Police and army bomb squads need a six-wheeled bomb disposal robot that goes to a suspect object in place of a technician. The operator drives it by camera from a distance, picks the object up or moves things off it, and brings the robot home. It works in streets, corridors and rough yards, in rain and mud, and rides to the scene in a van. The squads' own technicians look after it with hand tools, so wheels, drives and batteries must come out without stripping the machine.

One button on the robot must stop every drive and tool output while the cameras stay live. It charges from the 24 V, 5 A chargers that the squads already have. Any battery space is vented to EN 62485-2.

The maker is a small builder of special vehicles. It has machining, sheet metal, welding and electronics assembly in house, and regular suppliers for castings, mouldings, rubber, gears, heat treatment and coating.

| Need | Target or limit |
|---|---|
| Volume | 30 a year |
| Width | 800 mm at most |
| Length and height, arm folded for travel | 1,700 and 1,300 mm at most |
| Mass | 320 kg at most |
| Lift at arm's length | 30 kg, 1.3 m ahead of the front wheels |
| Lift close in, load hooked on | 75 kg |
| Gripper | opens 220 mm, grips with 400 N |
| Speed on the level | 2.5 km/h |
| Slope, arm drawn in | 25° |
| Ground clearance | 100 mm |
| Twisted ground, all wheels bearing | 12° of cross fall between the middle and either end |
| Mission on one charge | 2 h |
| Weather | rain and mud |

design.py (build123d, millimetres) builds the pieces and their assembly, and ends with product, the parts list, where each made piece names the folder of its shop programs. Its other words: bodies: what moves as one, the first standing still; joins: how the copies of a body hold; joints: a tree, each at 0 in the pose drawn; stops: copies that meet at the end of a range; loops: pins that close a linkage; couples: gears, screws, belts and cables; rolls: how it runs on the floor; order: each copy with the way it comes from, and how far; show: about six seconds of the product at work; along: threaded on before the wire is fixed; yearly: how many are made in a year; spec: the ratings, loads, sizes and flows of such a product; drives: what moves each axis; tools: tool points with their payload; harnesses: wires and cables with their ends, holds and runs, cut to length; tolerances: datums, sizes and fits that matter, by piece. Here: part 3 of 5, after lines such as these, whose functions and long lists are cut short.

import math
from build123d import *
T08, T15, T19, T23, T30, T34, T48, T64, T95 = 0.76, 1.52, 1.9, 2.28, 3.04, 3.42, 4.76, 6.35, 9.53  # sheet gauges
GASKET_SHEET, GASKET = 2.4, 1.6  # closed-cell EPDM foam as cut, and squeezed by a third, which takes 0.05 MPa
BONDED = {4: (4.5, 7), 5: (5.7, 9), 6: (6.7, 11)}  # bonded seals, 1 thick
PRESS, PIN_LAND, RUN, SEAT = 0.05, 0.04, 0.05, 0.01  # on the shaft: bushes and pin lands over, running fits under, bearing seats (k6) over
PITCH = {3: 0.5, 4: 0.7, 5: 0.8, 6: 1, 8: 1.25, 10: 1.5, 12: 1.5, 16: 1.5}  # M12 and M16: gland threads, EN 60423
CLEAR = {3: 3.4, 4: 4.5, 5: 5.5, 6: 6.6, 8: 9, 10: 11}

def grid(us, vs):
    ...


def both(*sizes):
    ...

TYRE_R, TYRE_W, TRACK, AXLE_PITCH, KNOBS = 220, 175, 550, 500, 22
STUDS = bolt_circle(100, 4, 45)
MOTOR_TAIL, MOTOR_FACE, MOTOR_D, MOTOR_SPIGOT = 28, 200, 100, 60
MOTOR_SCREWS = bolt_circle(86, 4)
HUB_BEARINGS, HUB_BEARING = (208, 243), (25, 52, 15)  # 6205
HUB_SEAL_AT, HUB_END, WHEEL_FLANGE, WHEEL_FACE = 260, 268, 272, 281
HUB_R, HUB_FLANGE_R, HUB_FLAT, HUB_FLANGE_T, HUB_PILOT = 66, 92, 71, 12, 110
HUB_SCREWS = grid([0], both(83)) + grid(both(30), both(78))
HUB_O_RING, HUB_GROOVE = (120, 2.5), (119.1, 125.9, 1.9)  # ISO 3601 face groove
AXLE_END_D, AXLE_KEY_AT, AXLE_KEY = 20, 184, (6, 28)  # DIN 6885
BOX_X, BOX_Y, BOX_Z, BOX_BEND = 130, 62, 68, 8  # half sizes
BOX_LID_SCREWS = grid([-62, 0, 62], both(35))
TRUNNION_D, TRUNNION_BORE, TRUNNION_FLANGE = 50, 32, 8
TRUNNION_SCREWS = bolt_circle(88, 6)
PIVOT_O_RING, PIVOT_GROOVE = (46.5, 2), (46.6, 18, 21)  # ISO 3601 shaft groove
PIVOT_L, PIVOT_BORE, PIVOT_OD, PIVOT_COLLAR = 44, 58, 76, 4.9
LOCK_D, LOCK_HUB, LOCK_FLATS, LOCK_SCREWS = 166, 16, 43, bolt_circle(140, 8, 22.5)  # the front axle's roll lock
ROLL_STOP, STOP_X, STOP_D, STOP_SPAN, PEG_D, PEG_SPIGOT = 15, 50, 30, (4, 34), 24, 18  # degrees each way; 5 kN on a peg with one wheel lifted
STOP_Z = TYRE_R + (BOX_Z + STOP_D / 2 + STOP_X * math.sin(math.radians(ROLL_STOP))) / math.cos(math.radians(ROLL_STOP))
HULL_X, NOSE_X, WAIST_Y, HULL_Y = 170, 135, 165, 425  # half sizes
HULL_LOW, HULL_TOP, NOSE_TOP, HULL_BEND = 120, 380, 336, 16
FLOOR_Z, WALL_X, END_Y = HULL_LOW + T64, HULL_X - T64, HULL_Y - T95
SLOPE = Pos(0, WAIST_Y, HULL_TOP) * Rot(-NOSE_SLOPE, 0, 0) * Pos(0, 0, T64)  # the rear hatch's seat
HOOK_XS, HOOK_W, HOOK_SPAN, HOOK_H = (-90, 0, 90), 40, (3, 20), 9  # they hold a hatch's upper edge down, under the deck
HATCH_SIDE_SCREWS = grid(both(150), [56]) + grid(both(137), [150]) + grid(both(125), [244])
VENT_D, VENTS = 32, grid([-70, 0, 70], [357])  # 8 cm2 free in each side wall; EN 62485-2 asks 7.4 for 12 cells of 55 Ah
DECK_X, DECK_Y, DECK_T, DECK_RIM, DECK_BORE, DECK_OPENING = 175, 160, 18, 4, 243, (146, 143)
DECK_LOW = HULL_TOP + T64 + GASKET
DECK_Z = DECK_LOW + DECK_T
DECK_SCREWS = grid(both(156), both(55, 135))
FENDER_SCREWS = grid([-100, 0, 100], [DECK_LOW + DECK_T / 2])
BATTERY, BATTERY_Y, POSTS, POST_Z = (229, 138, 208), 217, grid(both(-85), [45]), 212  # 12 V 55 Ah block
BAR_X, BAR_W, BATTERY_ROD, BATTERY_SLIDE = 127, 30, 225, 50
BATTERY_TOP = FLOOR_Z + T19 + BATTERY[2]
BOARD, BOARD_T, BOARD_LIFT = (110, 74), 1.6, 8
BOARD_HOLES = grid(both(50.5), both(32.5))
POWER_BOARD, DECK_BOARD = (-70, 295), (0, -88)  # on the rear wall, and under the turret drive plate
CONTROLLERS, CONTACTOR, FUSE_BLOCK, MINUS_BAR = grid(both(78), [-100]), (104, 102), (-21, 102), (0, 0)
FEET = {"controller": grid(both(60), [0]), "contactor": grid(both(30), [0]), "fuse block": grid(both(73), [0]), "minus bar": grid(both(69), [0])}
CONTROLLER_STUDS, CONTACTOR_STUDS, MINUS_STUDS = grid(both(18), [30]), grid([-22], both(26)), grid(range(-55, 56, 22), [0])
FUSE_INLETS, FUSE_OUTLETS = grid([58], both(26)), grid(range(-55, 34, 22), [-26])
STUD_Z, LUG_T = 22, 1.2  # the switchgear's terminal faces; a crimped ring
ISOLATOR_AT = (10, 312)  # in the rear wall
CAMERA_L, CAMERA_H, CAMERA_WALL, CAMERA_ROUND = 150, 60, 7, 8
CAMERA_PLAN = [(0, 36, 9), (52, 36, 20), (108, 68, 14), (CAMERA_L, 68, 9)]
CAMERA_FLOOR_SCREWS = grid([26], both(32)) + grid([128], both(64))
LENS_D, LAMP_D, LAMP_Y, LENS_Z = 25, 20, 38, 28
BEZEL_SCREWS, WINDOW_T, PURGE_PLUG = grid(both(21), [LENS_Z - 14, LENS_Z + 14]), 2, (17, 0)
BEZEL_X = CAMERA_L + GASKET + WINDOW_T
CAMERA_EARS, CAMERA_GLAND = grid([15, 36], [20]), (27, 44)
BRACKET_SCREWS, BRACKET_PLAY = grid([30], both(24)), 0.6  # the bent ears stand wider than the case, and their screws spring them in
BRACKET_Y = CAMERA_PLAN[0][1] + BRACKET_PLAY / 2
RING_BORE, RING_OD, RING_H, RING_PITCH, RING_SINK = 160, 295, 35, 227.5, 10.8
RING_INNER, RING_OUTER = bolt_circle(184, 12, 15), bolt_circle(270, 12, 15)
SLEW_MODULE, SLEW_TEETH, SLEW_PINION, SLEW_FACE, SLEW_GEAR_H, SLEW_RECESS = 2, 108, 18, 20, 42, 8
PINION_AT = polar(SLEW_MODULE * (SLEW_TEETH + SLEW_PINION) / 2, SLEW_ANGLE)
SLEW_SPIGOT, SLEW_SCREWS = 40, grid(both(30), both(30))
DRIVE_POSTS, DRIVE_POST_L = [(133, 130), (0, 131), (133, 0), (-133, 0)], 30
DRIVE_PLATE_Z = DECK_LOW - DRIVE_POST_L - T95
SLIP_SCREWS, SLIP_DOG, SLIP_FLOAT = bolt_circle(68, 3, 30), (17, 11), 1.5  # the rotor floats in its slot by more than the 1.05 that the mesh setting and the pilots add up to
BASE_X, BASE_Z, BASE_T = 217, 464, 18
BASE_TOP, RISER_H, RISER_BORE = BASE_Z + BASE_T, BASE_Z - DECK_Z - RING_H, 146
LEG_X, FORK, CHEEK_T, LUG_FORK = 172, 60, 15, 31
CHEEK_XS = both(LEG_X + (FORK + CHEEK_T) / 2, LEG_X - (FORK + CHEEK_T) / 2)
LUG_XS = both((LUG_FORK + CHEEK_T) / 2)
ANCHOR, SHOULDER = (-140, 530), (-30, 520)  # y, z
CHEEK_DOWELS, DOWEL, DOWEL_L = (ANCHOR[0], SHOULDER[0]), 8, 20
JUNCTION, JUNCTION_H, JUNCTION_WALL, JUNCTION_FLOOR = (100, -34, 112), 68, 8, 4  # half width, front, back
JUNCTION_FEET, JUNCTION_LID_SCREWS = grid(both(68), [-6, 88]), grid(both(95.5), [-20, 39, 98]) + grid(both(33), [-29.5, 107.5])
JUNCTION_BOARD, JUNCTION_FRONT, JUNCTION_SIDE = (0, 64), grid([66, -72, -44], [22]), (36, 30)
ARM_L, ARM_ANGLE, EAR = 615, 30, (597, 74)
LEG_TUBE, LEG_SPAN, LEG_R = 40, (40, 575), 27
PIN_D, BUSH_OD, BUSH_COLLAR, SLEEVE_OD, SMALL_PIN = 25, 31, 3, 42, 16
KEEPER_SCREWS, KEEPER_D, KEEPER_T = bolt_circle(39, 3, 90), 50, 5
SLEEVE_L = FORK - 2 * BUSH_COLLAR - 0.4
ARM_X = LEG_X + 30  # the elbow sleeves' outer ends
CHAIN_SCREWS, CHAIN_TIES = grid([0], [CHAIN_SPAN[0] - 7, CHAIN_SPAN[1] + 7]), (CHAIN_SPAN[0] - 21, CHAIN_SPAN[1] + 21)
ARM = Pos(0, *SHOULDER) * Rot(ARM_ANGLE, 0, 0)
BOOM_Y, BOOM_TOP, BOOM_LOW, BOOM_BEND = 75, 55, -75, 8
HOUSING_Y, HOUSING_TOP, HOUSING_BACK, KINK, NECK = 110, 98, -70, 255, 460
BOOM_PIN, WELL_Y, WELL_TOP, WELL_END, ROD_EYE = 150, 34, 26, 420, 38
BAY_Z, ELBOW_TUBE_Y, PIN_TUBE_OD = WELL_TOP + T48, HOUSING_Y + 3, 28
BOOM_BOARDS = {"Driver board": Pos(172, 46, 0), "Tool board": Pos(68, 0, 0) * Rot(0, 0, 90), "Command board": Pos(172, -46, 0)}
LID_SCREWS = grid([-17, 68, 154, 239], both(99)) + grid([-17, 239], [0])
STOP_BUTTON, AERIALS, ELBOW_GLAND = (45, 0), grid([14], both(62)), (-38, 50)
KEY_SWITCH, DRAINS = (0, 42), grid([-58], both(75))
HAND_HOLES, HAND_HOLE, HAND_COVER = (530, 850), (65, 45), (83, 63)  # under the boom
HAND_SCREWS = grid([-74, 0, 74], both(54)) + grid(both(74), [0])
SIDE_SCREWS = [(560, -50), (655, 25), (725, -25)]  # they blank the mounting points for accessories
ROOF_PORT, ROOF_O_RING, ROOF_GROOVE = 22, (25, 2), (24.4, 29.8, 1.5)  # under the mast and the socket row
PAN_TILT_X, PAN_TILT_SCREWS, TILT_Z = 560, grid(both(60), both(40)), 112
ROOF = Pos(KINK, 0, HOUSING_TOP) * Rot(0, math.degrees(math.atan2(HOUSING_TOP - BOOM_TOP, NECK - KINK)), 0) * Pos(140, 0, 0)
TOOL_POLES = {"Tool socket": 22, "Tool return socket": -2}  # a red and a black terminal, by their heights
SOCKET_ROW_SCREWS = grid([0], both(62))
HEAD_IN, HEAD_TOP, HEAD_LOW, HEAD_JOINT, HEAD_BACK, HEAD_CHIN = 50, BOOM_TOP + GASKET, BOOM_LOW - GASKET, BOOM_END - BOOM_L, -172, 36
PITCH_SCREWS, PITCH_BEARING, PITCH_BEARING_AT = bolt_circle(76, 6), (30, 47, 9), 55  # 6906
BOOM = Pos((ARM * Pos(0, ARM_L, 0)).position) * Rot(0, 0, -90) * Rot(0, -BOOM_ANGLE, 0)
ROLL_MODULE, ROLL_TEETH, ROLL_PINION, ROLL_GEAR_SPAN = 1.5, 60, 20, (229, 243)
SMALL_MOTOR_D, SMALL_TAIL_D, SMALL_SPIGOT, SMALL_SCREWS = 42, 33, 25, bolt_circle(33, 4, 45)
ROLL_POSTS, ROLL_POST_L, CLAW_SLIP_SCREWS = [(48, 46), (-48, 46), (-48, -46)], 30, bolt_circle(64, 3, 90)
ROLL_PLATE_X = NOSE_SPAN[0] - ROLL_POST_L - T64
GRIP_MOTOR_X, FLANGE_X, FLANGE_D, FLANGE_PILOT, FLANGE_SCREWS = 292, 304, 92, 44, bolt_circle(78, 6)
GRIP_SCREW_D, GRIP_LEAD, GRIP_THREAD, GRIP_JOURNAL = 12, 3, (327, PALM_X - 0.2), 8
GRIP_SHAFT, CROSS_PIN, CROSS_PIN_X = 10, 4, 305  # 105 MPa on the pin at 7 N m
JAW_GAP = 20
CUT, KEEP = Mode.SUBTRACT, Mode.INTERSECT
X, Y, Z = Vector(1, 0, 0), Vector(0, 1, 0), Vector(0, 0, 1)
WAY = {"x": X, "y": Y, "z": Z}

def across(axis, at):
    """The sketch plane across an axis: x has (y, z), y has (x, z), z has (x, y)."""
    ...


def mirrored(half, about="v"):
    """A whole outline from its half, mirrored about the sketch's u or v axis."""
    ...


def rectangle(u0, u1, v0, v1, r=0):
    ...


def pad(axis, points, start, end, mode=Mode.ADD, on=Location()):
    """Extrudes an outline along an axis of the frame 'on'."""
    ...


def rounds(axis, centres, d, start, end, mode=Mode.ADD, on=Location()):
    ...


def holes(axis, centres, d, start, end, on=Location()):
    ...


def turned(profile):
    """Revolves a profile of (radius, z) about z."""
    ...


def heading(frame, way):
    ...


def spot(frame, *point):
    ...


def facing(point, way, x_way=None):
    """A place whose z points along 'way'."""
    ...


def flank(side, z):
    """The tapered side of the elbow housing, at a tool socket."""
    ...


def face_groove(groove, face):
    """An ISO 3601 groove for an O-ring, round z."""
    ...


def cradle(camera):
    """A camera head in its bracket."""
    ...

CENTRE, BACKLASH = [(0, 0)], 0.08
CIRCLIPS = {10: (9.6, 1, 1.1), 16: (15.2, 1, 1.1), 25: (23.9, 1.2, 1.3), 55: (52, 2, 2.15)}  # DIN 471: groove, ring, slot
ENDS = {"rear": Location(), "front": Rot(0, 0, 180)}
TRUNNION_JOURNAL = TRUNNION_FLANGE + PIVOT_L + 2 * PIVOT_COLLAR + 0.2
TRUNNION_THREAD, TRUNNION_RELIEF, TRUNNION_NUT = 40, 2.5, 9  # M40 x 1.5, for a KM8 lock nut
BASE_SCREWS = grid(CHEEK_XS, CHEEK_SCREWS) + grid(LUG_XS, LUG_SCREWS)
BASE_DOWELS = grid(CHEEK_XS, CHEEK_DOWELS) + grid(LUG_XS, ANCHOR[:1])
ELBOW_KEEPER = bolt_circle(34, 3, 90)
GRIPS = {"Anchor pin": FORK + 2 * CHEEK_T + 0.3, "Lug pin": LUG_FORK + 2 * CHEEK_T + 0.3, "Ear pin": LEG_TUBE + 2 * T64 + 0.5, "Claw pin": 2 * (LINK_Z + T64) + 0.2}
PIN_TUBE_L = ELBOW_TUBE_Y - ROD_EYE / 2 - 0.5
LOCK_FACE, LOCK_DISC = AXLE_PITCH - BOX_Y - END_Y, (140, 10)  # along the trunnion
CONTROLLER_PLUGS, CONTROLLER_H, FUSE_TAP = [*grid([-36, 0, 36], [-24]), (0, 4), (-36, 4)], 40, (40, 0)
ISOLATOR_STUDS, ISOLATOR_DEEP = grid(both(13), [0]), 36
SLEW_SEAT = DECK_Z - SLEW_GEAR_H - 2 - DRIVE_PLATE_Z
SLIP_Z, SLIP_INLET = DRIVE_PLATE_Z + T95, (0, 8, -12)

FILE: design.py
def make_grip_output():
    with BuildPart() as shaft:
        rounds("z", CENTRE, GRIP_SHAFT - 0.02, -19.9, 17.5)
        holes("x", [(0, CROSS_PIN_X - GRIP_MOTOR_X)], CROSS_PIN + 0.3, *both(GRIP_SHAFT))
    return shaft.part


CLAW_SLIP_L, CLAW_ROTOR_L, CLAW_ROTOR_R = 40, 49, 26
CLAW_ROTOR_SCREW = [(0, -(CLAW_SLIP_L + CLAW_ROTOR_L) / 2)]  # sets the rotor's collar on the grip motor's can


def make_claw_slip_stator():
    with BuildPart() as stator:
        turned([(CLAW_ROTOR_R + RUN, -CLAW_SLIP_L), (36, -CLAW_SLIP_L, -1), (36, 0), (CLAW_ROTOR_R + RUN, 0)])
        holes("z", CLAW_SLIP_SCREWS, 3, -8, 0)
    return stator.part


def make_claw_slip_rotor():
    with BuildPart() as rotor:
        rounds("z", CENTRE, 2 * CLAW_ROTOR_R, -CLAW_ROTOR_L, -1)
        holes("z", CENTRE, SMALL_MOTOR_D + RUN, -CLAW_ROTOR_L, 0)
        holes("y", CLAW_ROTOR_SCREW, 4, -CLAW_ROTOR_R, 0)
    return rotor.part


def make_camera_module():
    inside = CAMERA_L - CAMERA_WALL
    with BuildPart() as module:
        pad("x", rectangle(*both(48), LENS_Z - 19, LENS_Z + 19, 6), inside - 10, inside)
        pad("x", rectangle(*both(17), LENS_Z - 17, LENS_Z + 17, 3), inside - 40, inside - 10)
        rounds("x", [(0, LENS_Z)], LENS_D - 0.4, inside, CAMERA_L + 1.4)
        holes("x", BEZEL_SCREWS, 3, inside - 7, inside)
    return module.part


def make_camera_lamp():
    with BuildPart() as lamp:
        turned([(0, 0), (LAMP_D / 2 - 0.2, 0), (LAMP_D / 2 - 0.2, CAMERA_WALL + 1.4, 1), (0, CAMERA_WALL + 1.4)])
    return lamp.part


def make_pan_base():
    with BuildPart() as base:
        pad("z", rectangle(*both(68), *both(50), 12), 0, 6)
        turned([(0, 6), (46, 6), (46, 16, -3), (36, 16), (36, 25), (15, 25), (15, 45), (0, 45)])
        face_groove(ROOF_GROOVE, 0)
        holes("z", PAN_TILT_SCREWS, CLEAR[5], 0, 6)
    return base.part


def make_pan_body():
    with BuildPart() as body:
        pad("y", mirrored([(46, 25.2, 8), (46, 92, 20), (26, TILT_Z + 28, 24)]), *both(50))
        fillet(body.faces().filter_by(Axis.Y).edges(), 6)
        rounds("y", [(0, TILT_Z)], 20, *both(59))
        holes("z", CENTRE, 30.1, 25, 45.2)
    return body.part


def make_pan_lamp():
    with BuildPart() as lamp:
        pad("x", rectangle(*both(24), 46, 70, 4), 46, 50)
    return lamp.part


ZOOM_Z, ZOOM_FRONT = 192, 88


def make_zoom_camera():
    with BuildPart() as head:
        pad("x", rectangle(*both(58), ZOOM_Z - 42, ZOOM_Z + 42, 20), -72, ZOOM_FRONT)
        fillet(head.faces().sort_by(Axis.X)[0].edges(), 8)
        pad("y", [(-60, ZOOM_Z + 40), (70, ZOOM_Z + 40), (55, ZOOM_Z + 52, 6), (-52, ZOOM_Z + 52, 6)], *both(34))
        for side in (1, -1):
            pad("y", mirrored([(18, TILT_Z - 20, 15), (32, ZOOM_Z - 15)]), side * 50.2, side * 57)
        holes("y", [(0, TILT_Z)], 20.1, *both(60))
    return head.part


def make_zoom_bezel():
    with BuildPart() as bezel:
        pad("x", rectangle(*both(58), ZOOM_Z - 42, ZOOM_Z + 42, 20), ZOOM_FRONT, ZOOM_FRONT + 12)
        fillet(bezel.faces().sort_by(Axis.X)[-1].edges(), 5)
        holes("x", [(0, ZOOM_Z)], 46, ZOOM_FRONT, ZOOM_FRONT + 12)
        holes("x", grid(both(39), [ZOOM_Z]), 20, ZOOM_FRONT + 9, ZOOM_FRONT + 12)
    return bezel.part


def make_zoom_lens():
    with BuildPart() as lens:
        rounds("x", [(0, ZOOM_Z)], 46, ZOOM_FRONT, ZOOM_FRONT + 9)
    return lens.part


def make_stop_switch():
    with BuildPart() as switch:
        turned([(0, -20), (11, -20), (11, 0), (15, 0), (15, 8), (0, 8)])
        pad("z", rectangle(*both(8), *both(7)), -36, -20)
    return switch.part


def make_stop_mushroom():
    with BuildPart() as head:
        turned([(0, 8), (32, 8, 2), (32, 30, 9), (0, 32)])
    return head.part


KEY_SWITCH_DEEP = 30


def make_key_switch():
    with BuildPart() as switch:
        turned([(0, -KEY_SWITCH_DEEP), (7, -KEY_SWITCH_DEEP), (7, -12), (8, -12), (8, 0), (10, 0), (10, 4, -1), (0, 4)])
        pad("z", rectangle(*both(1), *both(4)), -8, 4, CUT)
    return switch.part


RADIO_L, RADIO_H = 58, 18


def make_radio():  # hangs under the lid by its aerial socket
    with BuildPart() as radio:
        pad("z", rectangle(-14, RADIO_L, *both(22), 3), -RADIO_H, 0)
        rounds("z", CENTRE, 10, 0, 11)
    return radio.part


def make_aerial():
    with BuildPart() as aerial:
        turned([(5, 0), (8, 0), (8, 16), (5, 20), (4, 52, 3), (0, 52), (0, 11), (5, 11)])
    return aerial.part


def make_socket_row():
    with BuildPart() as row:
        pad("z", rectangle(*both(17), *both(68), 4), 0, 4)
        pad("z", rectangle(*both(17), *both(56), 4), 4, 16)
        face_groove(ROOF_GROOVE, 0)
        holes("z", SOCKET_ROW_SCREWS, CLEAR[4], 0, 4)
    return row.part


def make_row_socket():
    with BuildPart() as socket:
        turned([(0, 0), (10, 0), (10, 5), (8, 5), (8, 18, -1), (5, 18), (5, 8), (0, 8)])
    return socket.part


# ======== pieces: what they are made of, or what they are sold as
WELDED_ALU, SHEET_ALU, ALU, STAINLESS, STEEL, BRONZE = "aluminium 5083", "aluminium 5052-H32", "aluminium 6061-T6", "stainless steel 304", "alloy steel 42CrMo4", "phosphor bronze"
GREY, DARK, PALE, BLACK = "#69736f paint", "#3a423f paint", "#9ea8a4 paint", "#202322 paint"
MADE = [
    (WELDED_ALU, GREY, ["Hull floor", "Hull side", "Hull end", "Front hull end", "Hull top", "Hub pad", "Hatch hook", "Stop peg", "Floor boss", "Axle box", "Axle box back", "Axle box flange",
                        "Leg plate", "Arm bridge", "Left boom side", "Right boom side", "Boom top", "Boom floor", "Boom web", "Boom shelf", "Pin tube"]),  # temper H111
    (ALU, GREY, ["Pivot sleeve", "Leg tube", "Shoulder sleeve", "Elbow sleeve", "Elbow tube"]),
    (SHEET_ALU, PALE, ["Deck half", "Deck bracket", "Wrist top"]),
    (SHEET_ALU, GREY, ["Battery tray", "Front hatch", "Rear hatch", "Axle box lid", "Boom lid", "Boom cover", "Head cap"]),
    (SHEET_ALU, DARK, ["Turret box lid", "Cheek cover", "Wrist bottom", "Camera floor", "Hull camera bracket", "Wrist camera bracket", "Battery bar"]),
    (ALU, DARK, ["Hub housing", "Middle hub housing", "Arm base", "Shoulder cheek", "Anchor lug", "Turret box", "Left wrist cheek", "Right wrist cheek"]),
    (ALU, GREY, ["Wrist wall", "Wrist nose", "Camera case"]),
    (ALU, BLACK, ["Deck plate", "Turret riser"]),
    (ALU, "aluminium", ["Turret drive plate", "Left head plate", "Right head plate", "Head post", "Roll motor plate", "Camera bezel", "Claw neck", "Jaw tip"]),
    ("aluminium 7075-T6", "aluminium", ["Claw palm"]),
    (STAINLESS, DARK, ["Handle"]),
    (STAINLESS, "stainless steel", ["Elbow keeper", "Thrust washer", "Head shim", "Outer link", "Inner link", "Jaw plate"]),
    ("stainless steel 420", "stainless steel", ["Roll spindle"]),
    (STEEL, "zinc steel", ["Trunnion", "Front trunnion", "Stub axle", "Pitch shaft", "Pitch trunnion", "Shoulder pin", "Elbow pin", "Anchor pin", "Lug pin", "Ear pin", "Boom pin", "Claw pin"]),  # tempered bar, yield 750 MPa
    (STEEL, "blackened steel", ["Turret gear", "Turret pinion", "Roll gear", "Roll pinion", "Grip screw"]),
    ("copper", "tin", ["Contactor link"]),
    (BRONZE, "bronze", ["Pivot bush", "Arm bush", "Crosshead", "Grip ring"]),
    ("foam", "black rubber", ["Hatch gasket", "Deck gasket", "Axle box gasket", "Boom lid gasket", "Boom cover gasket", "Head gasket", "Turret box gasket", "Cheek gasket", "Camera gasket"]),
    ("rubber EPDM", "black rubber", ["Jaw pad"]),
    ("acrylic", "clear", ["Camera window"]),
    ("FR4", "green", ["Driver board", "Power board", "Command board", "Tool board"]),
]
PIECES = {name: {"folder": name.lower().replace(" ", "_"), "material": material, "finish": finish} for material, finish, names in MADE for name in names}

def threads(axis, centres, d, start, end, male=False, pitch=None):
    def point(u, v, w):
        return {"x": (w, u, v), "y": (u, w, v), "z": (u, v, w)}[axis]
    return [{"male": male, "d": d, "pitch": pitch or PITCH.get(d, 1.5), "from": point(u, v, start), "to": point(u, v, end)} for u, v in centres]


def studs(centres, face, length=12):
    return threads("z", centres, 6, face, face + length, True)


def buy(sold_as, *parts):
    """The parts of one bought unit: name, material, finish, grams and threads."""
    for name, material, finish, grams, *tapped_holes in parts:
        PIECES[name] = {"bought": sold_as, "material": material, "finish": finish, "grams": grams, **({"threads": sum(tapped_holes, [])} if tapped_holes else {})}


PIECES["Grip screw"]["threads"] = threads("z", CENTRE, GRIP_SCREW_D, *GRIP_THREAD, True, GRIP_LEAD)
PIECES["Crosshead"]["threads"] = threads("x", CENTRE, GRIP_SCREW_D, -11, 14, False, GRIP_LEAD)
PIECES["Hub bearing inner"] = PIECES["Hub bearing outer"] = {"bought": "BEARING 6205"}
for name, size in (("Hub O-ring", HUB_O_RING), ("Pivot O-ring", PIVOT_O_RING), ("Roof O-ring", ROOF_O_RING)):
    PIECES[name] = {"bought": "ORING {}x{}".format(*size)}
PIECES["Terminal nut"] = {"bought": "ISO4032 M6"}
PIECES.update({name: {"bought": standard} for name, standard in (
    ("Clinch nut M4", "CLINCH M4"), ("Clinch nut M5", "CLINCH M5"), ("Clinch nut M6", "CLINCH M6"), ("Lock nut M5", "ISO7040 M5"), ("Lock nut M6", "ISO7040 M6"), ("Washer M5", "ISO7089 M5"), ("Deck spacer", "ISO7089 M6"),
    ("Battery rod", f"ROD M6x{BATTERY_ROD}"), ("Cross pin", "ISO2338 4x20"), ("Lug dowel", "ISO2338 8x20"), ("Head dowel", "ISO2338 8x20"), ("Pitch dowel", "ISO2338 8x14"), ("Rotor set screw", "ISO4026 M4x5"))})
buy("tubeless ATV wheel 18 x 7-8 on an 8 x 5.5 rim, 4 x 100", ("Tyre", "rubber", "black rubber", 3700), ("Rim", "aluminium", "polished aluminium", 1300))
buy("planetary gear motor 100 mm, 24 V, 300 W, 75:1, 40 rpm, 60 N m, spring brake, hollow shaft",
    ("Wheel gearmotor", "steel", "black paint", 5600, threads("z", MOTOR_SCREWS, 6, MOTOR_FACE, MOTOR_FACE - 15)), ("Wheel output", "steel", "steel", 230))
buy("knurled wheel stud M10 x 27", ("Wheel stud", "steel", "zinc steel", 21, threads("z", CENTRE, 10, 10, 27, True)))
buy("flange nut DIN 6923 M10", ("Wheel nut", "steel", "zinc steel", 12, threads("z", CENTRE, 10, 0, 10)))
buy("rotary shaft seal 32 x 52 x 7, type A, nbr", ("Hub seal", "rubber", "black rubber", 19))
buy("rotary shaft seal 35 x 47 x 7, type A, nbr", ("Pitch seal", "rubber", "black rubber", 12))
buy("rotary shaft seal 60 x 80 x 8, type A, nbr", ("Roll seal", "rubber", "black rubber", 36))
buy("parallel key DIN 6885 A 6 x 6 x 28", ("Axle key", "steel C45", "steel", 8))
buy("parallel key DIN 6885 A 6 x 6 x 18", ("Roll key", "steel C45", "steel", 5))
for size, grams in ((10, 0.4), (16, 0.7), (25, 1.9), (55, 11)):
    buy(f"shaft circlip DIN 471 {size} x {CIRCLIPS[size][1]}, groove {CIRCLIPS[size][0]} x {CIRCLIPS[size][2]}", (f"Circlip {size}", "spring steel", "blackened spring steel", grams))
    PIECES[f"Circlip {size}"]["flexible"] = True
buy("self-locking slotted round nut KM8, M40 x 1.5", ("Lock nut", "steel", "blackened steel", 85, threads("z", CENTRE, TRUNNION_THREAD, 0, TRUNNION_NUT)))
buy("spring-applied electromagnetic tooth brake 166 mm, 600 N m, 24 V 2.5 A, hexagon bore 43",
    ("Axle lock", "steel", "zinc steel", 5000, threads("z", LOCK_SCREWS, 6, LOCK_FACE, LOCK_FACE + 12)), ("Axle lock hub", "steel", "blackened steel", 1150))
buy("battery box vent M32 x 1.5 with water-repellent flame gauze and sealing ring, 2.7 cm2 free", ("Vent", "PA6", "black plastic", 14, threads("z", CENTRE, VENT_D, 0, -11, True)))
buy("hex lock nut M32x1.5, 36 across flats, 4 high", ("Vent nut", "brass", "nickel", 11, threads("z", CENTRE, VENT_D, 0, 4)))
buy("polyurethane buffer sleeve 24 x 30 x 30, 95 Shore A", ("Roll stop", "rubber", "black rubber", 9))
buy("sealed lead-acid battery 12 V 55 Ah, M6 posts, two carrying handles", ("Battery", "ABS", "dark grey plastic", 18000, studs(POSTS, POST_Z)))
buy("battery post fuse 150 A 32 V, with a 5 A fused lead for the charger", ("Post fuse", "copper", "tin", 50, studs([FUSE_TAP], 2)))
buy("battery isolator switch 48 V 150 A, 22 mm hole", ("Isolator", "PA6", "red plastic", 130, threads("z", CENTRE, 22, 2, 16, True), studs(ISOLATOR_STUDS, -ISOLATOR_DEEP, -12)))
buy("main contactor 24 V 150 A, coil 24 V 0.4 A", ("Contactor", "PA6", "black plastic", 400, studs(CONTACTOR_STUDS, STUD_Z)))
buy("fuse block 32 V with self-resetting breakers: 70 A, 70 A, 30 A and 25 A on one inlet, 7.5 A on the other", ("Fuse block", "PA6", "black plastic", 330, studs(FUSE_INLETS + FUSE_OUTLETS, STUD_Z)))
buy("bus bar 150 A, six M6 studs", ("Minus bar", "brass", "tin", 190, studs(MINUS_STUDS, STUD_Z)))
buy("dc motor speed controller 24 V 100 A, CAN: three motor outputs, each limited to 20 A and to 32 A for 10 s; four brake outputs, each limited to 3 A",
    ("Traction controller", "aluminium", "blue paint", 650, studs(CONTROLLER_STUDS, STUD_Z)))
buy("panel socket M16, 2 pins, 24 V 5 A charging inlet", ("Charging socket", "brass", "nickel", 25, threads("z", CENTRE, 16, 0, -8, True)))
buy("panel socket M16, 5 pins, tether", ("Tether socket", "brass", "nickel", 25, threads("z", CENTRE, 16, 0, -8, True)))
for name, colour in zip(TOOL_POLES, ("red", "black")):
    buy(f"insulated panel socket M12, 1 pin, 12 V 2 A, sealed, with a lead, {colour}", (name, "brass", colour + " plastic", 14, threads("z", CENTRE, 12, 0, -8, True)))
buy("key switch M16, 24 V 4 A, IP67, key free when off, with leads", ("Key switch", "brass", "nickel", 30, threads("z", CENTRE, 16, 0, -12, True)))
buy("panel socket M12, 4 pins, solder cups", ("Camera socket", "brass", "nickel", 14, threads("z", CENTRE, 12, 0, -8, True)))
buy("cable plug M12, 4 pins", ("Camera plug", "PA6", "#2f5f9e plastic", 20))
buy("distribution box with four M12 accessory sockets, 24 V 0.5 A and CAN", ("Socket row", "PA6", "black plastic", 110), ("Row socket", "brass", "nickel", 12))
buy("bolted crossed roller bearing 160 x 295 x 35, static 173 kN", ("Slewing outer ring", "bearing steel", "blackened steel", 6546),
    ("Slewing inner ring", "bearing steel", "blackened steel", 4854, threads("z", RING_INNER, 10, RING_H, 0)))
buy("planetary and worm gear motor 24 V, 150 W, 300:1, 10 rpm, 56 N m, spring brake, geared potentiometer",
    ("Turret gearmotor", "aluminium", "black paint", 3800, threads("z", SLEW_SCREWS, 6, 0, -13)),
    ("Turret output", "steel", "steel", 130, threads("z", CENTRE, 6, SLEW_SEAT + SLEW_FACE - 0.3, SLEW_SEAT + SLEW_FACE - 14)))
buy("flanged slip ring, 4 rings of 30 A, 6 of 3 A and one 75 ohm video way, with leads and XT60 sockets", ("Slip ring stator", "aluminium", "black paint", 380), ("Slip ring rotor", "aluminium", "aluminium", 110))
buy("electric linear actuator 24 V, 200 W, 12000 N, 10 mm/s, stroke 200, with holding brake, end switches and potentiometer",
    ("Shoulder actuator", "aluminium", "aluminium", 3000), ("Shoulder motor", "steel", "black paint", 1600), ("Shoulder rod", "stainless steel", "chrome", 1500))
buy("electric linear actuator 24 V, 200 W, 20000 N, 6.5 mm/s, stroke 300, with holding brake, end switches and potentiometer",
    ("Boom actuator", "aluminium", "aluminium", 3200), ("Boom motor", "steel", "black paint", 1600), ("Boom rod", "stainless steel", "chrome", 1700))
buy("cable chain 28 x 26 inside, ten links, with end brackets", ("Cable chain", "PA6", "#555c5a plastic", 150))
buy("right-angle strain wave gear motor size 32, 24 V, 100 W, 9 x 160:1, 2 rpm, 260 N m, spring brake, potentiometer, splined hollow shaft",
    ("Pitch gearmotor", "aluminium", "black paint", 4200, threads("y", PITCH_SCREWS, 8, HEAD_IN, HEAD_IN - 13)), ("Pitch output", "steel", "steel", 290))
buy("deep groove ball bearing 6906-2RS, 30 x 47 x 9", ("Pitch bearing inner", "bearing steel", "ground steel", 18), ("Pitch bearing outer", "bearing steel", "ground steel", 30))
buy("deep groove ball bearing 6911-2RS, 55 x 80 x 13", ("Roll bearing inner", "bearing steel", "ground steel", 70), ("Roll bearing outer", "bearing steel", "ground steel", 115))
buy("planetary gear motor 42 mm, 24 V, 50 W, 125:1, 24 rpm, 11 N m, spring brake 0.2 N m",
    ("Roll gearmotor", "steel", "steel", 800, threads("z", SMALL_SCREWS, 4, 0, -9)),
    ("Roll output", "steel", "steel", 45, threads("z", CENTRE, 4, ROLL_GEAR_SPAN[1] - ROLL_PLATE_X - 0.3, ROLL_GEAR_SPAN[1] - ROLL_PLATE_X - 14)))
buy("planetary gear motor 42 mm, 24 V, 60 W, 51:1, 60 rpm, 7 N m, cross-drilled shaft, 16-turn position sensor",
    ("Grip gearmotor", "steel", "steel", 800, threads("z", SMALL_SCREWS, 4, 0, -9)), ("Grip output", "steel", "steel", 15))
buy("through-bore slip ring 42 x 72 x 40, 5 rings of 5 A, with a 360 degree angle sensor, solder tags and rotor leads",
    ("Claw slip stator", "aluminium", "black paint", 190, threads("z", CLAW_SLIP_SCREWS, 3, 0, -8)),
    ("Claw slip rotor", "aluminium", "aluminium", 60, threads("y", CLAW_ROTOR_SCREW, 4, -CLAW_ROTOR_R, -SMALL_MOTOR_D / 2)))
buy("thrust ball bearing 51101, 12 x 26 x 9", *((f"Thrust bearing {part}", "bearing steel 100Cr6", "ground steel", grams) for part, grams in (("shaft washer", 8.4), ("balls", 5.5), ("housing washer", 8.1))))
buy("sintered bronze bush 8 x 12 x 12", ("Screw bush", "sintered bronze", "bronze", 5))
buy("colour camera module with twin LED lamps, 12 V 3 W", ("Camera module", "aluminium", "black plastic", 140, threads("x", BEZEL_SCREWS, 3, CAMERA_L - CAMERA_WALL, CAMERA_L - CAMERA_WALL - 7)),
    ("Camera lamp", "PC", "white plastic", 8))
buy("pan and tilt zoom camera with worm gear motors and lamp, 12 V 12 W, CAN", ("Pan base", "aluminium", DARK, 450), ("Pan body", "aluminium", GREY, 1300), ("Pan lamp", "PC", "white plastic", 15),
    ("Zoom camera", "aluminium", PALE, 1200), ("Zoom bezel", "aluminium", "aluminium", 180), ("Zoom lens", "glass", "black plastic", 35))
buy("emergency stop button 22 mm, 64 mm head, twist release, 1 NC", ("Stop switch", "PA6", "black plastic", 30, threads("z", CENTRE, 22, -0.5, -14, True)), ("Stop mushroom", "PA6", "red plastic", 35))
buy("command radio modem 12 V 3 W with bulkhead aerial socket", ("Command radio", "aluminium", "aluminium", 110, threads("z", CENTRE, 10, 2, 11, True, 1)))
buy("video transmitter 12 V 5 W with bulkhead aerial socket", ("Video radio", "aluminium", "aluminium", 110, threads("z", CENTRE, 10, 2, 11, True, 1)))
buy("stub aerial 52 mm", ("Aerial", "brass", "grey plastic", 18, threads("z", CENTRE, 10, 0, 11, False, 1)))
for name, size, seal in (("Gland M12", 12, "3 to 6"), ("Gland M16", 16, "3 to 6"), ("Bus gland", 16, "4 to 8"), ("Power gland", 16, "6 to 10")):
    buy(f"cable gland M{size} x 1.5 for {seal} mm, nickel-plated brass, IP68", (name, "brass", "nickel", size, threads("z", CENTRE, size, 0, -8, True)))
buy("hex lock nut M16x1.5, 19 across flats, 2.8 high", ("Gland nut", "brass", "nickel", 3, threads("z", CENTRE, 16, 0, 2.8)))
buy("hex lock nut M12x1.5, 15 across flats, 2.8 high", ("Socket nut", "brass", "nickel", 2, threads("z", CENTRE, 12, 0, 2.8)))
buy("hex lock nut M22x1.5, 27 across flats, 4 high", ("Panel nut", "brass", "nickel", 8, threads("z", CENTRE, 22, 0, 4)))
for m, (bore, outside) in BONDED.items():
    buy(f"bonded seal M{m}, {bore} x {outside} x 1, nitrile", (f"Bonded seal M{m}", "steel", "zinc steel", round(0.0045 * (outside ** 2 - bore ** 2), 2)))
buy("thumb screw M5 x 14 with a fluted 20 mm plastic knob", ("Thumb screw", "stainless steel", "red plastic", 6, threads("z", CENTRE, 5, 0, -14, True)))
buy("weld stud M5 x 12, ISO 13918 PT, AlMg3", ("Weld stud", "aluminium", "aluminium", 0.7, threads("z", CENTRE, 5, 1.5, 12, True)))
buy("self-adhesive cable tie mount 19 x 19", ("Tie mount", "PA6", "white plastic", 1))
buy("hexagon standoff M3 x 8, male-female", ("Board standoff", "brass", "nickel", 1.5, threads("z", CENTRE, 3, BOARD_LIFT, 1.1), threads("z", CENTRE, 3, 0, -4, True)))
buy("hexagon standoff M8 x 30, male-female", ("Drive post", "steel", "zinc steel", 31, threads("z", CENTRE, 8, 30, 11.6), threads("z", CENTRE, 8, 0, -10, True)))
buy("hexagon standoff M6 x 30, male-female", ("Post", "steel", "zinc steel", 19, threads("z", CENTRE, 6, 30, 16.2), threads("z", CENTRE, 6, 0, -10, True)))
buy("hexagon standoff M5 x 20, tapped through", ("Jaw spacer", "stainless steel", "stainless steel", 6, threads("z", CENTRE, 5, 0, JAW_GAP)))
buy("large washer ISO 7094 M6, 22 x 2", ("Washer M6", "steel", "zinc steel", 5))
buy("large washer M4, 14 x 1", ("Washer M4", "steel", "zinc steel", 1))

# ======== every copy: its place, the body that it moves with, its joins and its step of assembly
PLACES, BODIES, JOINS, ORDER = {}, {"hull": []}, [], []


def copy(piece, place, body, **joins):
    PLACES.setdefault(piece, []).append(place)
    name = f"{piece}-{len(PLACES[piece])}"
    BODIES.setdefault(body, []).append(name)
    for kind, others in joins.items():
        JOINS.extend([name, other, kind] for other in ([others] if isinstance(others, str) else others))
    return name


def step(steps, names, way, travel=None):
    """'way' is the direction that the copies come from, or a list of straight moves."""
    steps.append({"put": names, **({"path": way} if isinstance(way, list) else {"from": way, "travel": travel or 200})})


def put(steps, piece, place, body, way=None, travel=None, **joins):
    """One copy in a step of its own; it comes along its own z unless a way is given."""
    name = copy(piece, place, body, **joins)
    step(steps, [name], heading(place, Z) if way is None else way, travel)
    return name


def put_all(steps, piece, places, body, way=None, travel=None, **joins):
    names = [copy(piece, place, body, **joins) for place in places]
    step(steps, names, heading(places[0], Z) if way is None else way, travel)
    return names


def unit(steps, place, parts, way, travel=None):
    names = [copy(piece, place, body) for piece, body in parts]
    step(steps, names, way, travel)
    return names


def fit(steps, group, built, way, travel=None):
    steps.append({"group": group, "steps": built})
    step(steps, ["@" + group], way, travel)


def seats(frame, axis, centres, at, side=1):
    """Places on a face across an axis of the frame, with their z out of it."""
    return [frame * facing(across(axis, at).from_local_coords(centre), WAY[axis] * side) for centre in centres]


def screws(steps, kind, size, places, body, then=(), sealed=False):
    """'then': the further moves that lead out of a closed room. 'sealed': on bonded seals. All are set with threadlocker, which isn't listed as a join"""
    piece, way = f"{kind} screw {size}", heading(places[0], Z) * (int(size.split("x")[1]) + 2)
    PIECES[piece] = {"bought": {"Cap": "ISO4762 ", "Button": "ISO7380 ", "Sunk": "ISO10642 "}[kind] + size, "finish": "stainless steel"}
    if sealed:
        put_all(steps, "Bonded seal " + size[:2], places, body, [way, *then])
    return put_all(steps, piece, [place * Pos(0, 0, int(sealed)) for place in places], body, [way, *then])


def knobs(steps, places):
    put_all(steps, "Bonded seal M5", places, "hull", travel=60)
    put_all(steps, "Thumb screw", [place * Pos(0, 0, 1) for place in places], "hull", travel=60)


def clinch(steps, m, places, body, sheet):
    put_all(steps, f"Clinch nut M{m}", places, body, press=sheet)


def bearing(steps, name, place, housing, outer_body, inner_body, way, shaft=()):
    """Where its 'shaft' is already in, one sleeve presses on both rings, and a stepped nest backs shaft and housing."""
    inner = copy(name + " inner", place, inner_body, press=shaft)
    step(steps, [inner, copy(name + " outer", place, outer_body, press=housing)], way)
    return inner


def pinned(steps, piece, place, d, body, fork):
    pin = put(steps, piece, place, body, travel=GRIPS[piece] + 10, press=fork)
    put(steps, f"Circlip {d}", place * Pos(0, 0, -GRIPS[piece] - 0.05) * FLIP, body, travel=8, snap=pin)


def mount_board(steps, piece, face, body, then=()):
    put_all(steps, "Board standoff", seats(face, "z", BOARD_HOLES, 0), body, [heading(face, Z) * 10, *then])
    board = put(steps, piece, face * Pos(0, 0, BOARD_LIFT), body, [heading(face, Z) * 10, *then])
    screws(steps, "Cap", "M3x6", seats(face, "z", BOARD_HOLES, BOARD_LIFT + BOARD_T), body, then)
    return board


def tie_mount(steps, name, place, body, host, then=()):
    """A mount for a cable tie; the bundle runs along its x."""
    mount = put(steps, "Tie mount", place, body, [heading(place, Z) * 14, *then], glue=host)
    TIES[name] = {"tie": mount, "at": spot(place, 0, 0, 9), "along": heading(place, X)}


def terminals(steps, name, frame, centres, face, side=1):
    """The nuts on a unit's studs, each over a crimped ring."""
    for k, place in enumerate(seats(frame, "z", centres, face, side)):
        LUGS[name, k] = {"on": name, "by": "ring M6", "at": place.position, "row": heading(place, Z)}
        put(steps, "Terminal nut", place * Pos(0, 0, LUG_T), "hull", travel=300)


def camera_head(steps, group, seat, sizes, bracket, body):
    """A camera head, built on the bench and screwed into its bracket."""
    head, at = [], seat * cradle(sizes)
    ahead, up = heading(at, X), heading(at, Z)
    put(head, "Camera case", at, body)
    lamps = [copy("Camera lamp", place, body) for place in seats(at, "x", grid(both(LAMP_Y), [LENS_Z]), CAMERA_L - CAMERA_WALL)]
    step(head, [copy("Camera module", at, body), *lamps], [ahead * -14, up * -70])
    for layer in ("gasket", "window", "bezel"):
        put(head, "Camera " + layer, at, body, ahead)
    screws(head, "Button", "M3x20", seats(at, "x", BEZEL_SCREWS, BEZEL_X + T48), body)
    if body == "hull":
        knobs(head, seats(at, "z", [PURGE_PLUG], CAMERA_H))
    else:
        screws(head, "Button", "M5x10", seats(at, "z", [PURGE_PLUG], CAMERA_H), body, sealed=True)
    GLANDS[group] = put(head, "Gland M12", seats(at, "y", [CAMERA_GLAND], CAMERA_PLAN[0][1])[0], body)
    put(head, "Camera floor", at, body, -up)
    screws(head, "Button", "M3x8", seats(at, "z", CAMERA_FLOOR_SCREWS, -T15, -1), body)
    put(steps, bracket, seat, body)
    screws(steps, "Button", "M5x14", seats(seat, "z", BRACKET_SCREWS, T30), body, sealed=body == "hull")
    fit(steps, group, head, up)
    for side in (1, -1):
        screws(steps, "Button", "M5x10", seats(at, "y", CAMERA_EARS, side * (BRACKET_Y + T30), side), body)


WORLD, FLIP, SIDES, GLANDS, TIES, LUGS = Location(), Rot(180, 0, 0), {"left": 1, "right": -1}, {}, {}, {}

# ---- hull, TIG welded with 5356 filler
hull_floor = put(ORDER, "Hull floor", Pos(0, 0, HULL_LOW), "hull")
SWITCHGEAR = [(piece, FEET[feet], at) for piece, feet, centres in (("Traction controller", "controller", CONTROLLERS), ("Contactor", "contactor", [CONTACTOR]),
                                                                  ("Fuse block", "fuse block", [FUSE_BLOCK]), ("Minus bar", "minus bar", [MINUS_BAR])) for at in seats(WORLD, "z", centres, FLOOR_Z)]
put_all(ORDER, "Weld stud", [place for _, feet, at in SWITCHGEAR for place in seats(at, "z", feet, 0)], "hull", weld=hull_floor)
for end in ENDS.values():
    put(ORDER, "Battery tray", end * Pos(0, BATTERY_Y, FLOOR_Z), "hull", weld=hull_floor)
    put_all(ORDER, "Floor boss", seats(end, "z", grid(both(BAR_X), [BATTERY_Y]), FLOOR_Z), "hull", weld=hull_floor)
hull_sides = [put(ORDER, "Hull side", end, "hull", weld=hull_floor) for end in ENDS.values()]
for end, wall in zip(ENDS.values(), hull_sides):
    put_all(ORDER, "Hub pad", [end * facing((WALL_X, 0, TYRE_R), -X) * Rot(0, 0, turn) for turn in (0, 180)], "hull", [heading(end, X) * -5, Z * 300], weld=wall)
hull_ends = [put(ORDER, piece, end, "hull", weld=[hull_floor, *hull_sides]) for piece, end in zip(("Hull end", "Front hull end"), ENDS.values())]
pivot_sleeves = [put(ORDER, "Pivot sleeve", end * facing((0, HULL_Y - PIVOT_L, TYRE_R), Y), "hull", weld=wall) for end, wall in zip(ENDS.values(), hull_ends)]
pegs = [peg for end, wall in zip(ENDS.values(), hull_ends) for peg in put_all(ORDER, "Stop peg", seats(end, "y", grid(both(STOP_X), [STOP_Z]), HULL_Y), "hull", weld=wall)]
built = []
hull_top = put(built, "Hull top", WORLD, "hull", weld=hull_sides + hull_ends)
clinch(built, 6, seats(WORLD, "z", DECK_SCREWS, HULL_TOP, -1), "hull", hull_top)
for end in ENDS.values():
    clinch(built, 5, seats(end * SLOPE, "z", HATCH_SIDE_SCREWS, -T64, -1), "hull", hull_top)
fit(ORDER, "hull top", built, Z)
for end in ENDS.values():
    put_all(ORDER, "Hatch hook", [end * SLOPE * Pos(x, 0, 0) for x in HOOK_XS], "hull", weld=hull_top)
for end, tube in zip(ENDS.values(), pivot_sleeves):
    put(ORDER, "Pivot bush", end * facing((0, HULL_Y, TYRE_R), Y), "hull", press=tube)
    put(ORDER, "Pivot bush", end * facing((0, HULL_Y - PIVOT_L, TYRE_R), -Y), "hull", travel=40, press=tube)
for peg, at in zip(pegs, PLACES["Stop peg"]):
    put(ORDER, "Roll stop", at * Pos(0, 0, STOP_SPAN[0]), "hull", glue=peg)
for end in ENDS.values():
    put_all(ORDER, "Vent", seats(end, "x", VENTS, HULL_X), "hull")
    put_all(ORDER, "Vent nut", seats(end, "x", VENTS, WALL_X, -1), "hull", [heading(end, X) * -40, Z * 100])

# ---- axle boxes, TIG welded with 5356 filler; the front one has the roll lock
for name, end in ENDS.items():
    built, body, at = [], name + " axle", end * Pos(0, AXLE_PITCH, TYRE_R)
    back = at * facing((0, -BOX_Y, 0), -Y)
    shell = [put(built, "Axle box", at, body)]
    put_all(built, "Clinch nut M4", seats(at, "z", BOX_LID_SCREWS, T48 - BOX_Z), body, [Z * 20, heading(end, Y) * -150], press=shell)
    shell.append(put(built, "Axle box back", back, body, weld=shell))
    for side in (1, -1):
        put(built, "Axle box flange", at * facing((0, 0, 0), X * side), body, weld=shell)
    put(built, "Front trunnion" if name == "front" else "Trunnion", back, body)
    screws(built, "Sunk", "M8x20", seats(back, "z", TRUNNION_SCREWS, TRUNNION_FLANGE - 0.04), body)
    put(built, "Pivot O-ring", back * Pos(0, 0, sum(PIVOT_GROOVE[1:]) / 2), body)
    if name == "front":
        unit(ORDER, back, [("Axle lock", "hull"), ("Axle lock hub", body)], [Y * 50, Z * 300])
        screws(ORDER, "Cap", "M6x20", seats(back, "z", LOCK_SCREWS, LOCK_FACE - T95, -1), "hull", sealed=True)
    fit(ORDER, body, built, heading(end, Y))
    if name == "rear":
        put(ORDER, "Thrust washer", back * Pos(0, 0, TRUNNION_JOURNAL), body, travel=30)
    put(ORDER, "Lock nut", back * Pos(0, 0, TRUNNION_JOURNAL + (LOCK_HUB if name == "front" else T48)), body, travel=30)

# ---- tie mounts, switchgear and the power board in the hull
# The first tie of each row stands beyond the batteries' way out, and keeps its cable on the wall.
WHEEL_TIES = {"front 0": (-335, 220), "front 1": (-250, 220), "front 2": (-150, 250), "rear 0": (335, 220), "rear 1": (250, 220), "rear 2": (110, 275), "rear 3": (-56, 281)}
WALL_TIES = {"left": {**WHEEL_TIES, "main 0": (335, 165), "main 1": (210, 165), "lock 0": (-335, 185), "lock 1": (-215, 190),
                      "camera 0": (340, 290), **{f"camera {k}": (340 - 120 * k, 322) for k in range(1, 5)}},
             "right": {**WHEEL_TIES, "control 0": (335, 175), "control 1": (215, 175), **{f"bus {k}": (y, 324) for k, y in enumerate((325, 210, 95, 35, -20))}}}
for (hand, side), wall in zip(SIDES.items(), hull_sides):
    for name, (y, z) in WALL_TIES[hand].items():
        taper = (NOSE_X - HULL_X) / (HULL_Y - WAIST_Y) * (abs(y) > WAIST_Y)
        along = Vector(side * taper * math.copysign(1, y), 1, 0).normalized()
        tie_mount(ORDER, f"{hand} {name}", facing((side * (HULL_X + taper * (abs(y) - WAIST_Y)), y, z), Z.cross(along) * side, along) * Pos(0, 0, T64), "hull", wall, [Vector(-side * 130, -y, 0), Z * 300])
tie_mount(ORDER, "floor", Pos(-115, 95, FLOOR_Z) * Rot(0, 0, -60), "hull", hull_floor, [Z * 300])
GEAR = {}
for piece, feet, at in SWITCHGEAR:
    GEAR[put(ORDER, piece, at, "hull", travel=300)] = at
    put_all(ORDER, "Washer M5", seats(at, "z", feet, 4), "hull", travel=300)
    put_all(ORDER, "Lock nut M5", seats(at, "z", feet, 5), "hull", travel=300)
put_all(ORDER, "Contactor link", seats(GEAR["Fuse block-1"], "z", FUSE_INLETS, STUD_Z), "hull", travel=300)
put_all(ORDER, "Terminal nut", seats(GEAR["Fuse block-1"], "z", FUSE_INLETS, STUD_Z + T30) + seats(GEAR["Contactor-1"], "z", CONTACTOR_STUDS[1:], STUD_Z + T30), "hull", travel=300)
ISOLATOR = facing((ISOLATOR_AT[0], END_Y, ISOLATOR_AT[1]), Y, Z)
put(ORDER, "Isolator", ISOLATOR, "hull", [Y * -70, Z * 200])
put(ORDER, "Panel nut", ISOLATOR * Pos(0, 0, T95), "hull", [Y * 40, Z * 200])
mount_board(ORDER, "Power board", seats(WORLD, "y", [POWER_BOARD], END_Y, -1)[0], "hull", [Y * -55, Vector(60, -5, 5), Z * 200])
for name, centres in zip(GEAR, (CONTROLLER_STUDS, CONTROLLER_STUDS, CONTACTOR_STUDS[:1], FUSE_OUTLETS, MINUS_STUDS)):
    terminals(ORDER, name, GEAR[name], centres, STUD_Z + T30 * (name == "Contactor-1"))
terminals(ORDER, "Isolator-1", ISOLATOR, ISOLATOR_STUDS, -ISOLATOR_DEEP, -1)

# ---- six hubs, each with its gearmotor
WHEELS = {f"{axle} {hand} wheel": (carrier, facing((0, y, TYRE_R), X * side))
          for axle, carrier, y in (("front", "front axle", -AXLE_PITCH), ("middle", "hull", 0), ("rear", "rear axle", AXLE_PITCH)) for hand, side in SIDES.items()}
for wheel, (carrier, at) in WHEELS.items():
    built, axle, out, middle = [], [], heading(at, Z), carrier == "hull"
    housing = put(built, "Middle hub housing" if middle else "Hub housing", at, carrier)
    outboard = bearing(built, "Hub bearing", at * Pos(0, 0, HUB_BEARINGS[1]), housing, carrier, wheel, out)
    put(built, "Hub seal", at * Pos(0, 0, HUB_SEAL_AT), carrier, press=housing)
    stub = put(axle, "Stub axle", at, wheel, press=outboard)
    put_all(axle, "Wheel stud", seats(at, "z", STUDS, WHEEL_FLANGE), wheel, -out, press=stub)
    fit(built, wheel + " axle", axle, out)  # a tube through the empty inboard seat backs the inner ring
    bearing(built, "Hub bearing", at * Pos(0, 0, HUB_BEARINGS[0]), housing, carrier, wheel, -out, stub)
    put(built, "Circlip 25", at * Pos(0, 0, HUB_BEARINGS[0]) * FLIP, wheel, snap=stub)
    put(built, "Axle key", at * Pos(AXLE_END_D / 2 - 3.5, 0, AXLE_KEY_AT), wheel, [Y * 8, out * -100], press=stub)
    unit(built, at, [("Wheel gearmotor", carrier), ("Wheel output", wheel)], -out)
    screws(built, "Cap", "M6x25", seats(at, "z", MOTOR_SCREWS, MOTOR_FACE + 12), carrier, [out * 100])
    put(built, "Hub O-ring", at * Pos(0, 0, (HULL_X if middle else BOX_X) + HUB_GROOVE[2] / 2), carrier, -out)
    fit(ORDER, wheel + " hub", built, out)
    if middle:
        screws(ORDER, "Cap", "M6x30", seats(at, "z", HUB_SCREWS, HULL_X + HUB_FLANGE_T), carrier, sealed=True)
    else:
        screws(ORDER, "Cap", "M6x20", seats(at, "z", HUB_SCREWS, BOX_X - T95, -1), carrier)

# ---- deck plate with the slewing gear
built, drive = [], []
put(built, "Deck plate", Pos(0, 0, DECK_LOW), "hull")
unit(built, Pos(0, 0, DECK_Z), [("Slewing outer ring", "hull"), ("Slewing inner ring", "turret")], Z)
screws(built, "Cap", "M10x40", seats(WORLD, "z", RING_OUTER, DECK_Z + RING_H - RING_SINK), "hull")
put(built, "Turret gear", Pos(0, 0, DECK_Z - SLEW_GEAR_H), "turret", -Z)
screws(built, "Cap", "M10x50", seats(WORLD, "z", RING_INNER, DECK_Z - SLEW_GEAR_H + SLEW_RECESS, -1), "turret")
put_all(built, "Drive post", seats(WORLD, "z", DRIVE_POSTS, DECK_LOW, -1), "hull")
at = Pos(*PINION_AT, DRIVE_PLATE_Z)
put(drive, "Turret drive plate", Pos(0, 0, DRIVE_PLATE_Z), "hull")
unit(drive, at, [("Turret gearmotor", "hull"), ("Turret output", "turret pinion")], -Z)
screws(drive, "Button", "M6x20", seats(at, "z", SLEW_SCREWS, T95), "hull")
put(drive, "Turret pinion", at * Pos(0, 0, SLEW_SEAT), "turret pinion")
put(drive, "Washer M6", at * Pos(0, 0, SLEW_SEAT + SLEW_FACE), "turret pinion")
screws(drive, "Button", "M6x12", [at * Pos(0, 0, SLEW_SEAT + SLEW_FACE + 2)], "turret pinion")
unit(drive, Pos(0, 0, SLIP_Z), [("Slip ring stator", "hull"), ("Slip ring rotor", "turret")], Z)
screws(drive, "Cap", "M4x12", seats(WORLD, "z", SLIP_SCREWS, SLIP_Z + 4), "hull")
mount_board(drive, "Driver board", facing((*DECK_BOARD, DRIVE_PLATE_Z), -Z), "hull")
fit(built, "turret drive", drive, -Z)
screws(built, "Cap", "M8x20", seats(WORLD, "z", DRIVE_POSTS, DRIVE_PLATE_Z, -1), "hull")
put(ORDER, "Deck gasket", Pos(0, 0, DECK_LOW - GASKET), "hull")
put_all(ORDER, "Deck spacer", seats(WORLD, "z", DECK_SCREWS, DECK_LOW - GASKET), "hull")  # the arm's load passes through steel, not rubber
fit(ORDER, "deck plate", built, Z)
screws(ORDER, "Cap", "M6x35", seats(WORLD, "z", DECK_SCREWS, DECK_Z + DECK_RIM), "hull", sealed=True)

# ---- batteries, through the hatches
for name, end in ENDS.items():
    at, out = end * Pos(0, BATTERY_Y, FLOOR_Z + T19), heading(end, Y)
    put(ORDER, "Battery", at, "hull", [Z * 20, out * BATTERY_SLIDE, Z * 260])
    rods = grid(both(BAR_X), [0])
    put_all(ORDER, "Battery rod", seats(at, "z", rods, BATTERY_ROD - 1.5), "hull", travel=300)
    bar = put(ORDER, "Battery bar", at * Pos(0, 0, BATTERY[2]), "hull")
    put_all(ORDER, "Lock nut M6", seats(at, "z", rods, BATTERY[2] + T48), "hull")
    tie_mount(ORDER, name + " bar", Pos(POSTS[1][0], at.position.Y, BATTERY_TOP + T48) * Rot(0, 0, 90), "hull", bar, [Z * 100])
tie_mount(ORDER, "battery minus", Pos(POSTS[0][0], -BATTERY_Y, BATTERY_TOP + T48) * Rot(0, 0, 90), "hull", "Battery bar-2", [Z * 100])
post = PLACES["Battery"][0] * Pos(*POSTS[0], POST_Z)
HULL_WIRED = put(ORDER, "Post fuse", post, "hull")
put(ORDER, "Terminal nut", post * Pos(0, 0, 2), "hull")
terminals(ORDER, HULL_WIRED, post, [FUSE_TAP], 2)
terminals(ORDER, "Battery-1", PLACES["Battery"][0], POSTS[1:], POST_Z)
terminals(ORDER, "Battery-2", PLACES["Battery"][1], POSTS, POST_Z)  # the minus post last

# ---- deck
built, deck = [], []
for end in ENDS.values():
    deck = put(built, "Deck half", end, "hull", weld=deck)  # butt welded and dressed flush
    put(built, "Deck bracket", end, "hull", -Z, weld=deck)  # TIG stitch welds, 5356 filler
fit(ORDER, "deck", built, Z)
for side in (1, -1):
    screws(ORDER, "Button", "M6x14", seats(WORLD, "x", FENDER_SCREWS, side * (DECK_X + T30), side), "hull")

# ---- arm base
built, JUNCTION_AT, ARM_GLANDS = [], Pos(0, 0, BASE_TOP), {"left": "Power gland", "right": "Bus gland"}
put(built, "Arm base", Pos(0, 0, BASE_Z), "turret")
cheeks = put_all(built, "Shoulder cheek", [Pos(x, 0, 0) for x in CHEEK_XS], "turret")
lugs = put_all(built, "Anchor lug", [Pos(x, 0, 0) for x in LUG_XS], "turret")
put_all(built, "Lug dowel", seats(WORLD, "z", BASE_DOWELS, BASE_TOP - DOWEL_L / 2), "turret", -Z, press="Arm base-1")
screws(built, "Cap", "M8x25", seats(WORLD, "z", BASE_SCREWS, BASE_Z + 8.5, -1), "turret")
put(ORDER, "Turret riser", Pos(0, 0, DECK_Z + RING_H), "turret")
fit(ORDER, "arm base", built, Z)
screws(ORDER, "Cap", "M10x45", seats(WORLD, "z", RING_INNER, BASE_TOP - RING_SINK), "turret")
put(ORDER, "Turret box", JUNCTION_AT, "turret")  # on flange sealant, like the wrist covers and camera floors; it isn't listed as a join
screws(ORDER, "Cap", "M5x16", seats(JUNCTION_AT, "z", JUNCTION_FEET, JUNCTION_FLOOR), "turret")
mount_board(ORDER, "Driver board", JUNCTION_AT * Pos(*JUNCTION_BOARD, JUNCTION_FLOOR), "turret")
GLANDS["actuators"] = put_all(ORDER, "Gland M16", seats(JUNCTION_AT, "y", JUNCTION_FRONT, JUNCTION[1], -1), "turret", travel=20)
for hand, side in SIDES.items():
    GLANDS[hand + " turret"] = put(ORDER, ARM_GLANDS[hand], seats(JUNCTION_AT, "x", [JUNCTION_SIDE], side * JUNCTION[0], side)[0], "turret")

# ---- lower arm, TIG welded with 5356 filler
built, sleeves, outer_plates = [], [], []
bridge = put(built, "Arm bridge", ARM, "lower arm")

for side in (1, -1):
    leg, out = ARM * Pos(side * LEG_X, 0, 0), X * side
    plates = [put(built, "Leg plate", leg * Pos(-side * (LEG_TUBE + T64) / 2, 0, 0), "lower arm", out, weld=bridge)]
    tube = put(built, "Leg tube", leg, "lower arm", out, weld=plates)
    plates.append(put(built, "Leg plate", leg * Pos(side * (LEG_TUBE + T64) / 2, 0, 0), "lower arm", out, weld=tube))
    outer_plates.append(plates[1])
    sleeves.append((leg, put(built, "Shoulder sleeve", leg * facing(out * (-SLEEVE_L / 2), out), "lower arm", weld=plates)))
    put(built, "Elbow sleeve", ARM * facing((0, ARM_L, 0), out), "lower arm", weld=plates)
for leg, tube in sleeves:
    for side in (1, -1):
        put(built, "Arm bush", seats(leg, "x", CENTRE, side * SLEEVE_L / 2, side)[0], "lower arm", travel=40, press=tube)
    under = leg * Pos(0, 0, -LEG_TUBE / 2) * Rot(0, 180, 0)
    put(built, "Cable chain", under, "lower arm")
    screws(built, "Button", "M3x8", seats(under, "z", CHAIN_SCREWS, 3), "lower arm")
fit(ORDER, "lower arm", built, Z)
for side in (1, -1):
    at = seats(WORLD, "x", [SHOULDER], side * BASE_X, side)[0] * Rot(0, 0, 90 - 90 * side)
    put(ORDER, "Shoulder pin", at, "turret")
    screws(ORDER, "Cap", "M5x16", seats(at, "z", KEEPER_SCREWS, KEEPER_T), "turret")

# ---- actuators: name, piece, anchor, rod end, the side of the motor, the body that the rod moves
ACTUATORS = [(hand + " actuator", "Shoulder", Vector(side * LEG_X, *ANCHOR), spot(ARM, side * LEG_X, *EAR), -side, "lower arm") for hand, side in SIDES.items()]
ACTUATORS.append(("boom actuator", "Boom", Vector(0, *ANCHOR), spot(BOOM, BOOM_PIN, 0, 0), -1, "boom"))


def hang_actuator(name, piece, anchor, eye, pod, _):
    way = (eye - anchor).normalized()
    case = [copy(f"{piece} {part}", facing(anchor, way, X * pod), name) for part in ("actuator", "motor")]
    step(ORDER, [*case, copy(piece + " rod", facing(eye, way), name + " rod")], Z, 500)


hang_actuator(*ACTUATORS[2])
pinned(ORDER, "Lug pin", facing((LUG_FORK / 2 + CHEEK_T, *ANCHOR), X), SMALL_PIN, "turret", lugs[0])

# ---- boom, TIG welded with 5356 filler
built = []
boom_floor, HAND_COVERS = put(built, "Boom floor", BOOM, "boom"), seats(BOOM, "z", grid(HAND_HOLES, [0]), BOOM_LOW, -1)
for at in HAND_COVERS:
    clinch(built, 4, seats(at, "z", HAND_SCREWS, -T34, -1), "boom", boom_floor)
webs = put_all(built, "Boom web", [BOOM * Pos(0, y, 0) for y in both(WELL_Y + T64 / 2)], "boom", weld=boom_floor)
shelf = put(built, "Boom shelf", BOOM, "boom", weld=webs)
elbow_tube = put(built, "Elbow tube", BOOM * facing((0, 0, 0), Y), "boom", travel=300, weld=webs)
pin_tubes = [put(built, "Pin tube", seats(BOOM, "y", [(BOOM_PIN, 0)], side * (ELBOW_TUBE_Y - PIN_TUBE_L), side)[0], "boom", weld=web) for side, web in zip((1, -1), webs)]
walls = []
for (hand, side), tube in zip(SIDES.items(), pin_tubes):
    sheet = []
    walls.append(put(sheet, f"{hand.title()} boom side", BOOM, "boom", weld=[boom_floor, shelf, elbow_tube, tube]))
    clinch(sheet, 5, seats(BOOM, "y", SIDE_SCREWS, side * (BOOM_Y - T34), -side), "boom", walls[-1])
    fit(built, hand + " boom side", sheet, X * side)
roof, MAST = [], BOOM * Pos(PAN_TILT_X, 0, BOOM_TOP)
top = put(roof, "Boom top", BOOM, "boom", weld=[*walls, boom_floor])
for m, face, centres in ((4, BOOM * Pos(0, 0, HOUSING_TOP), LID_SCREWS), (4, BOOM * ROOF, SOCKET_ROW_SCREWS), (5, MAST, PAN_TILT_SCREWS)):
    clinch(roof, m, seats(face, "z", centres, -T34, -1), "boom", top)
fit(built, "boom top", roof, heading(BOOM, Z))
for side in (1, -1):
    put(built, "Arm bush", seats(BOOM, "y", CENTRE, side * ELBOW_TUBE_Y, side)[0], "boom", press=elbow_tube)
for hand, side in SIDES.items():
    at = seats(BOOM, "y", [ELBOW_GLAND], side * HOUSING_Y, side)[0]
    GLANDS[hand + " elbow"] = put(built, ARM_GLANDS[hand], at, "boom")
    put(built, "Gland nut", at * Pos(0, 0, -T34) * FLIP, "boom", [X * (-30 * side), heading(BOOM, X * 60), Z * 200])
    for piece, z in TOOL_POLES.items():
        at = BOOM * flank(side, z)
        put(built, piece, at, "boom")
        put(built, "Socket nut", at * Pos(0, 0, -T34) * FLIP, "boom", [heading(at, Z * -60), heading(BOOM, X * 120), heading(BOOM, Z * -200)])
    screws(built, "Button", "M5x10", seats(BOOM, "y", SIDE_SCREWS, side * BOOM_Y, side), "boom", sealed=True)
at = seats(BOOM, "x", [KEY_SWITCH], HOUSING_BACK, -1)[0]
put(built, "Key switch", at, "boom")
put(built, "Gland nut", at * Pos(0, 0, -T34) * FLIP, "boom", [heading(BOOM, X * 90), Z * 200])
for name, (x, y) in {"bay power": (50, 70), "bay bus": (50, -70)}.items():
    tie_mount(built, name, BOOM * Pos(x, y, BAY_Z), "boom", shelf, [Z * 200])
for name, x, z, hole in (("boom 1", 510, -10, 0), ("boom 2", 765, -10, 1), ("drives", 845, 2, 1), ("signals", 845, -22, 1), ("boom 3", 925, -10, 1)):  # each within a finger's length of a hand hole
    tie_mount(built, name, seats(BOOM, "y", [(x, z)], T34 - BOOM_Y)[0], "boom", walls[1], [heading(BOOM, Vector(HAND_HOLES[hole] - x, 50, 0)), heading(BOOM, Z * -200)])
for piece, at in BOOM_BOARDS.items():
    mount_board(built, piece, BOOM * at * Pos(0, 0, BAY_Z), "boom")
for at in (BOOM * ROOF, MAST):
    put(built, "Roof O-ring", at * Pos(0, 0, ROOF_GROOVE[2] / 2), "boom")
sockets = [copy("Row socket", place, "boom") for place in seats(BOOM * ROOF, "z", grid([0], both(14, 42)), 16)]
step(built, [copy("Socket row", BOOM * ROOF, "boom"), *sockets], heading(BOOM * ROOF, Z))
screws(built, "Cap", "M4x10", seats(BOOM * ROOF, "z", SOCKET_ROW_SCREWS, 4), "boom")
unit(built, MAST, [("Pan base", "boom"), ("Pan body", "camera pan"), ("Pan lamp", "camera pan"), ("Zoom camera", "camera tilt"), ("Zoom bezel", "camera tilt"), ("Zoom lens", "camera tilt")], heading(MAST, Z))
screws(built, "Cap", "M5x12", seats(MAST, "z", PAN_TILT_SCREWS, 6), "boom")
fit(ORDER, "boom", built, heading(BOOM, Z), 400)
put(ORDER, "Elbow pin", ARM * facing((0, ARM_L, 0), X), "lower arm", travel=500)
for side in (1, -1):
    at = ARM * facing((side * ARM_X, ARM_L, 0), X * side)
    put(ORDER, "Elbow keeper", at, "lower arm")
    screws(ORDER, "Cap", "M4x12", seats(at, "z", ELBOW_KEEPER, T48), "lower arm")
    screws(ORDER, "Cap", "M8x20", seats(at, "z", CENTRE, T48), "lower arm")
put(ORDER, "Boom pin", seats(BOOM, "y", [(BOOM_PIN, 0)], 0)[0], "boom", travel=400)
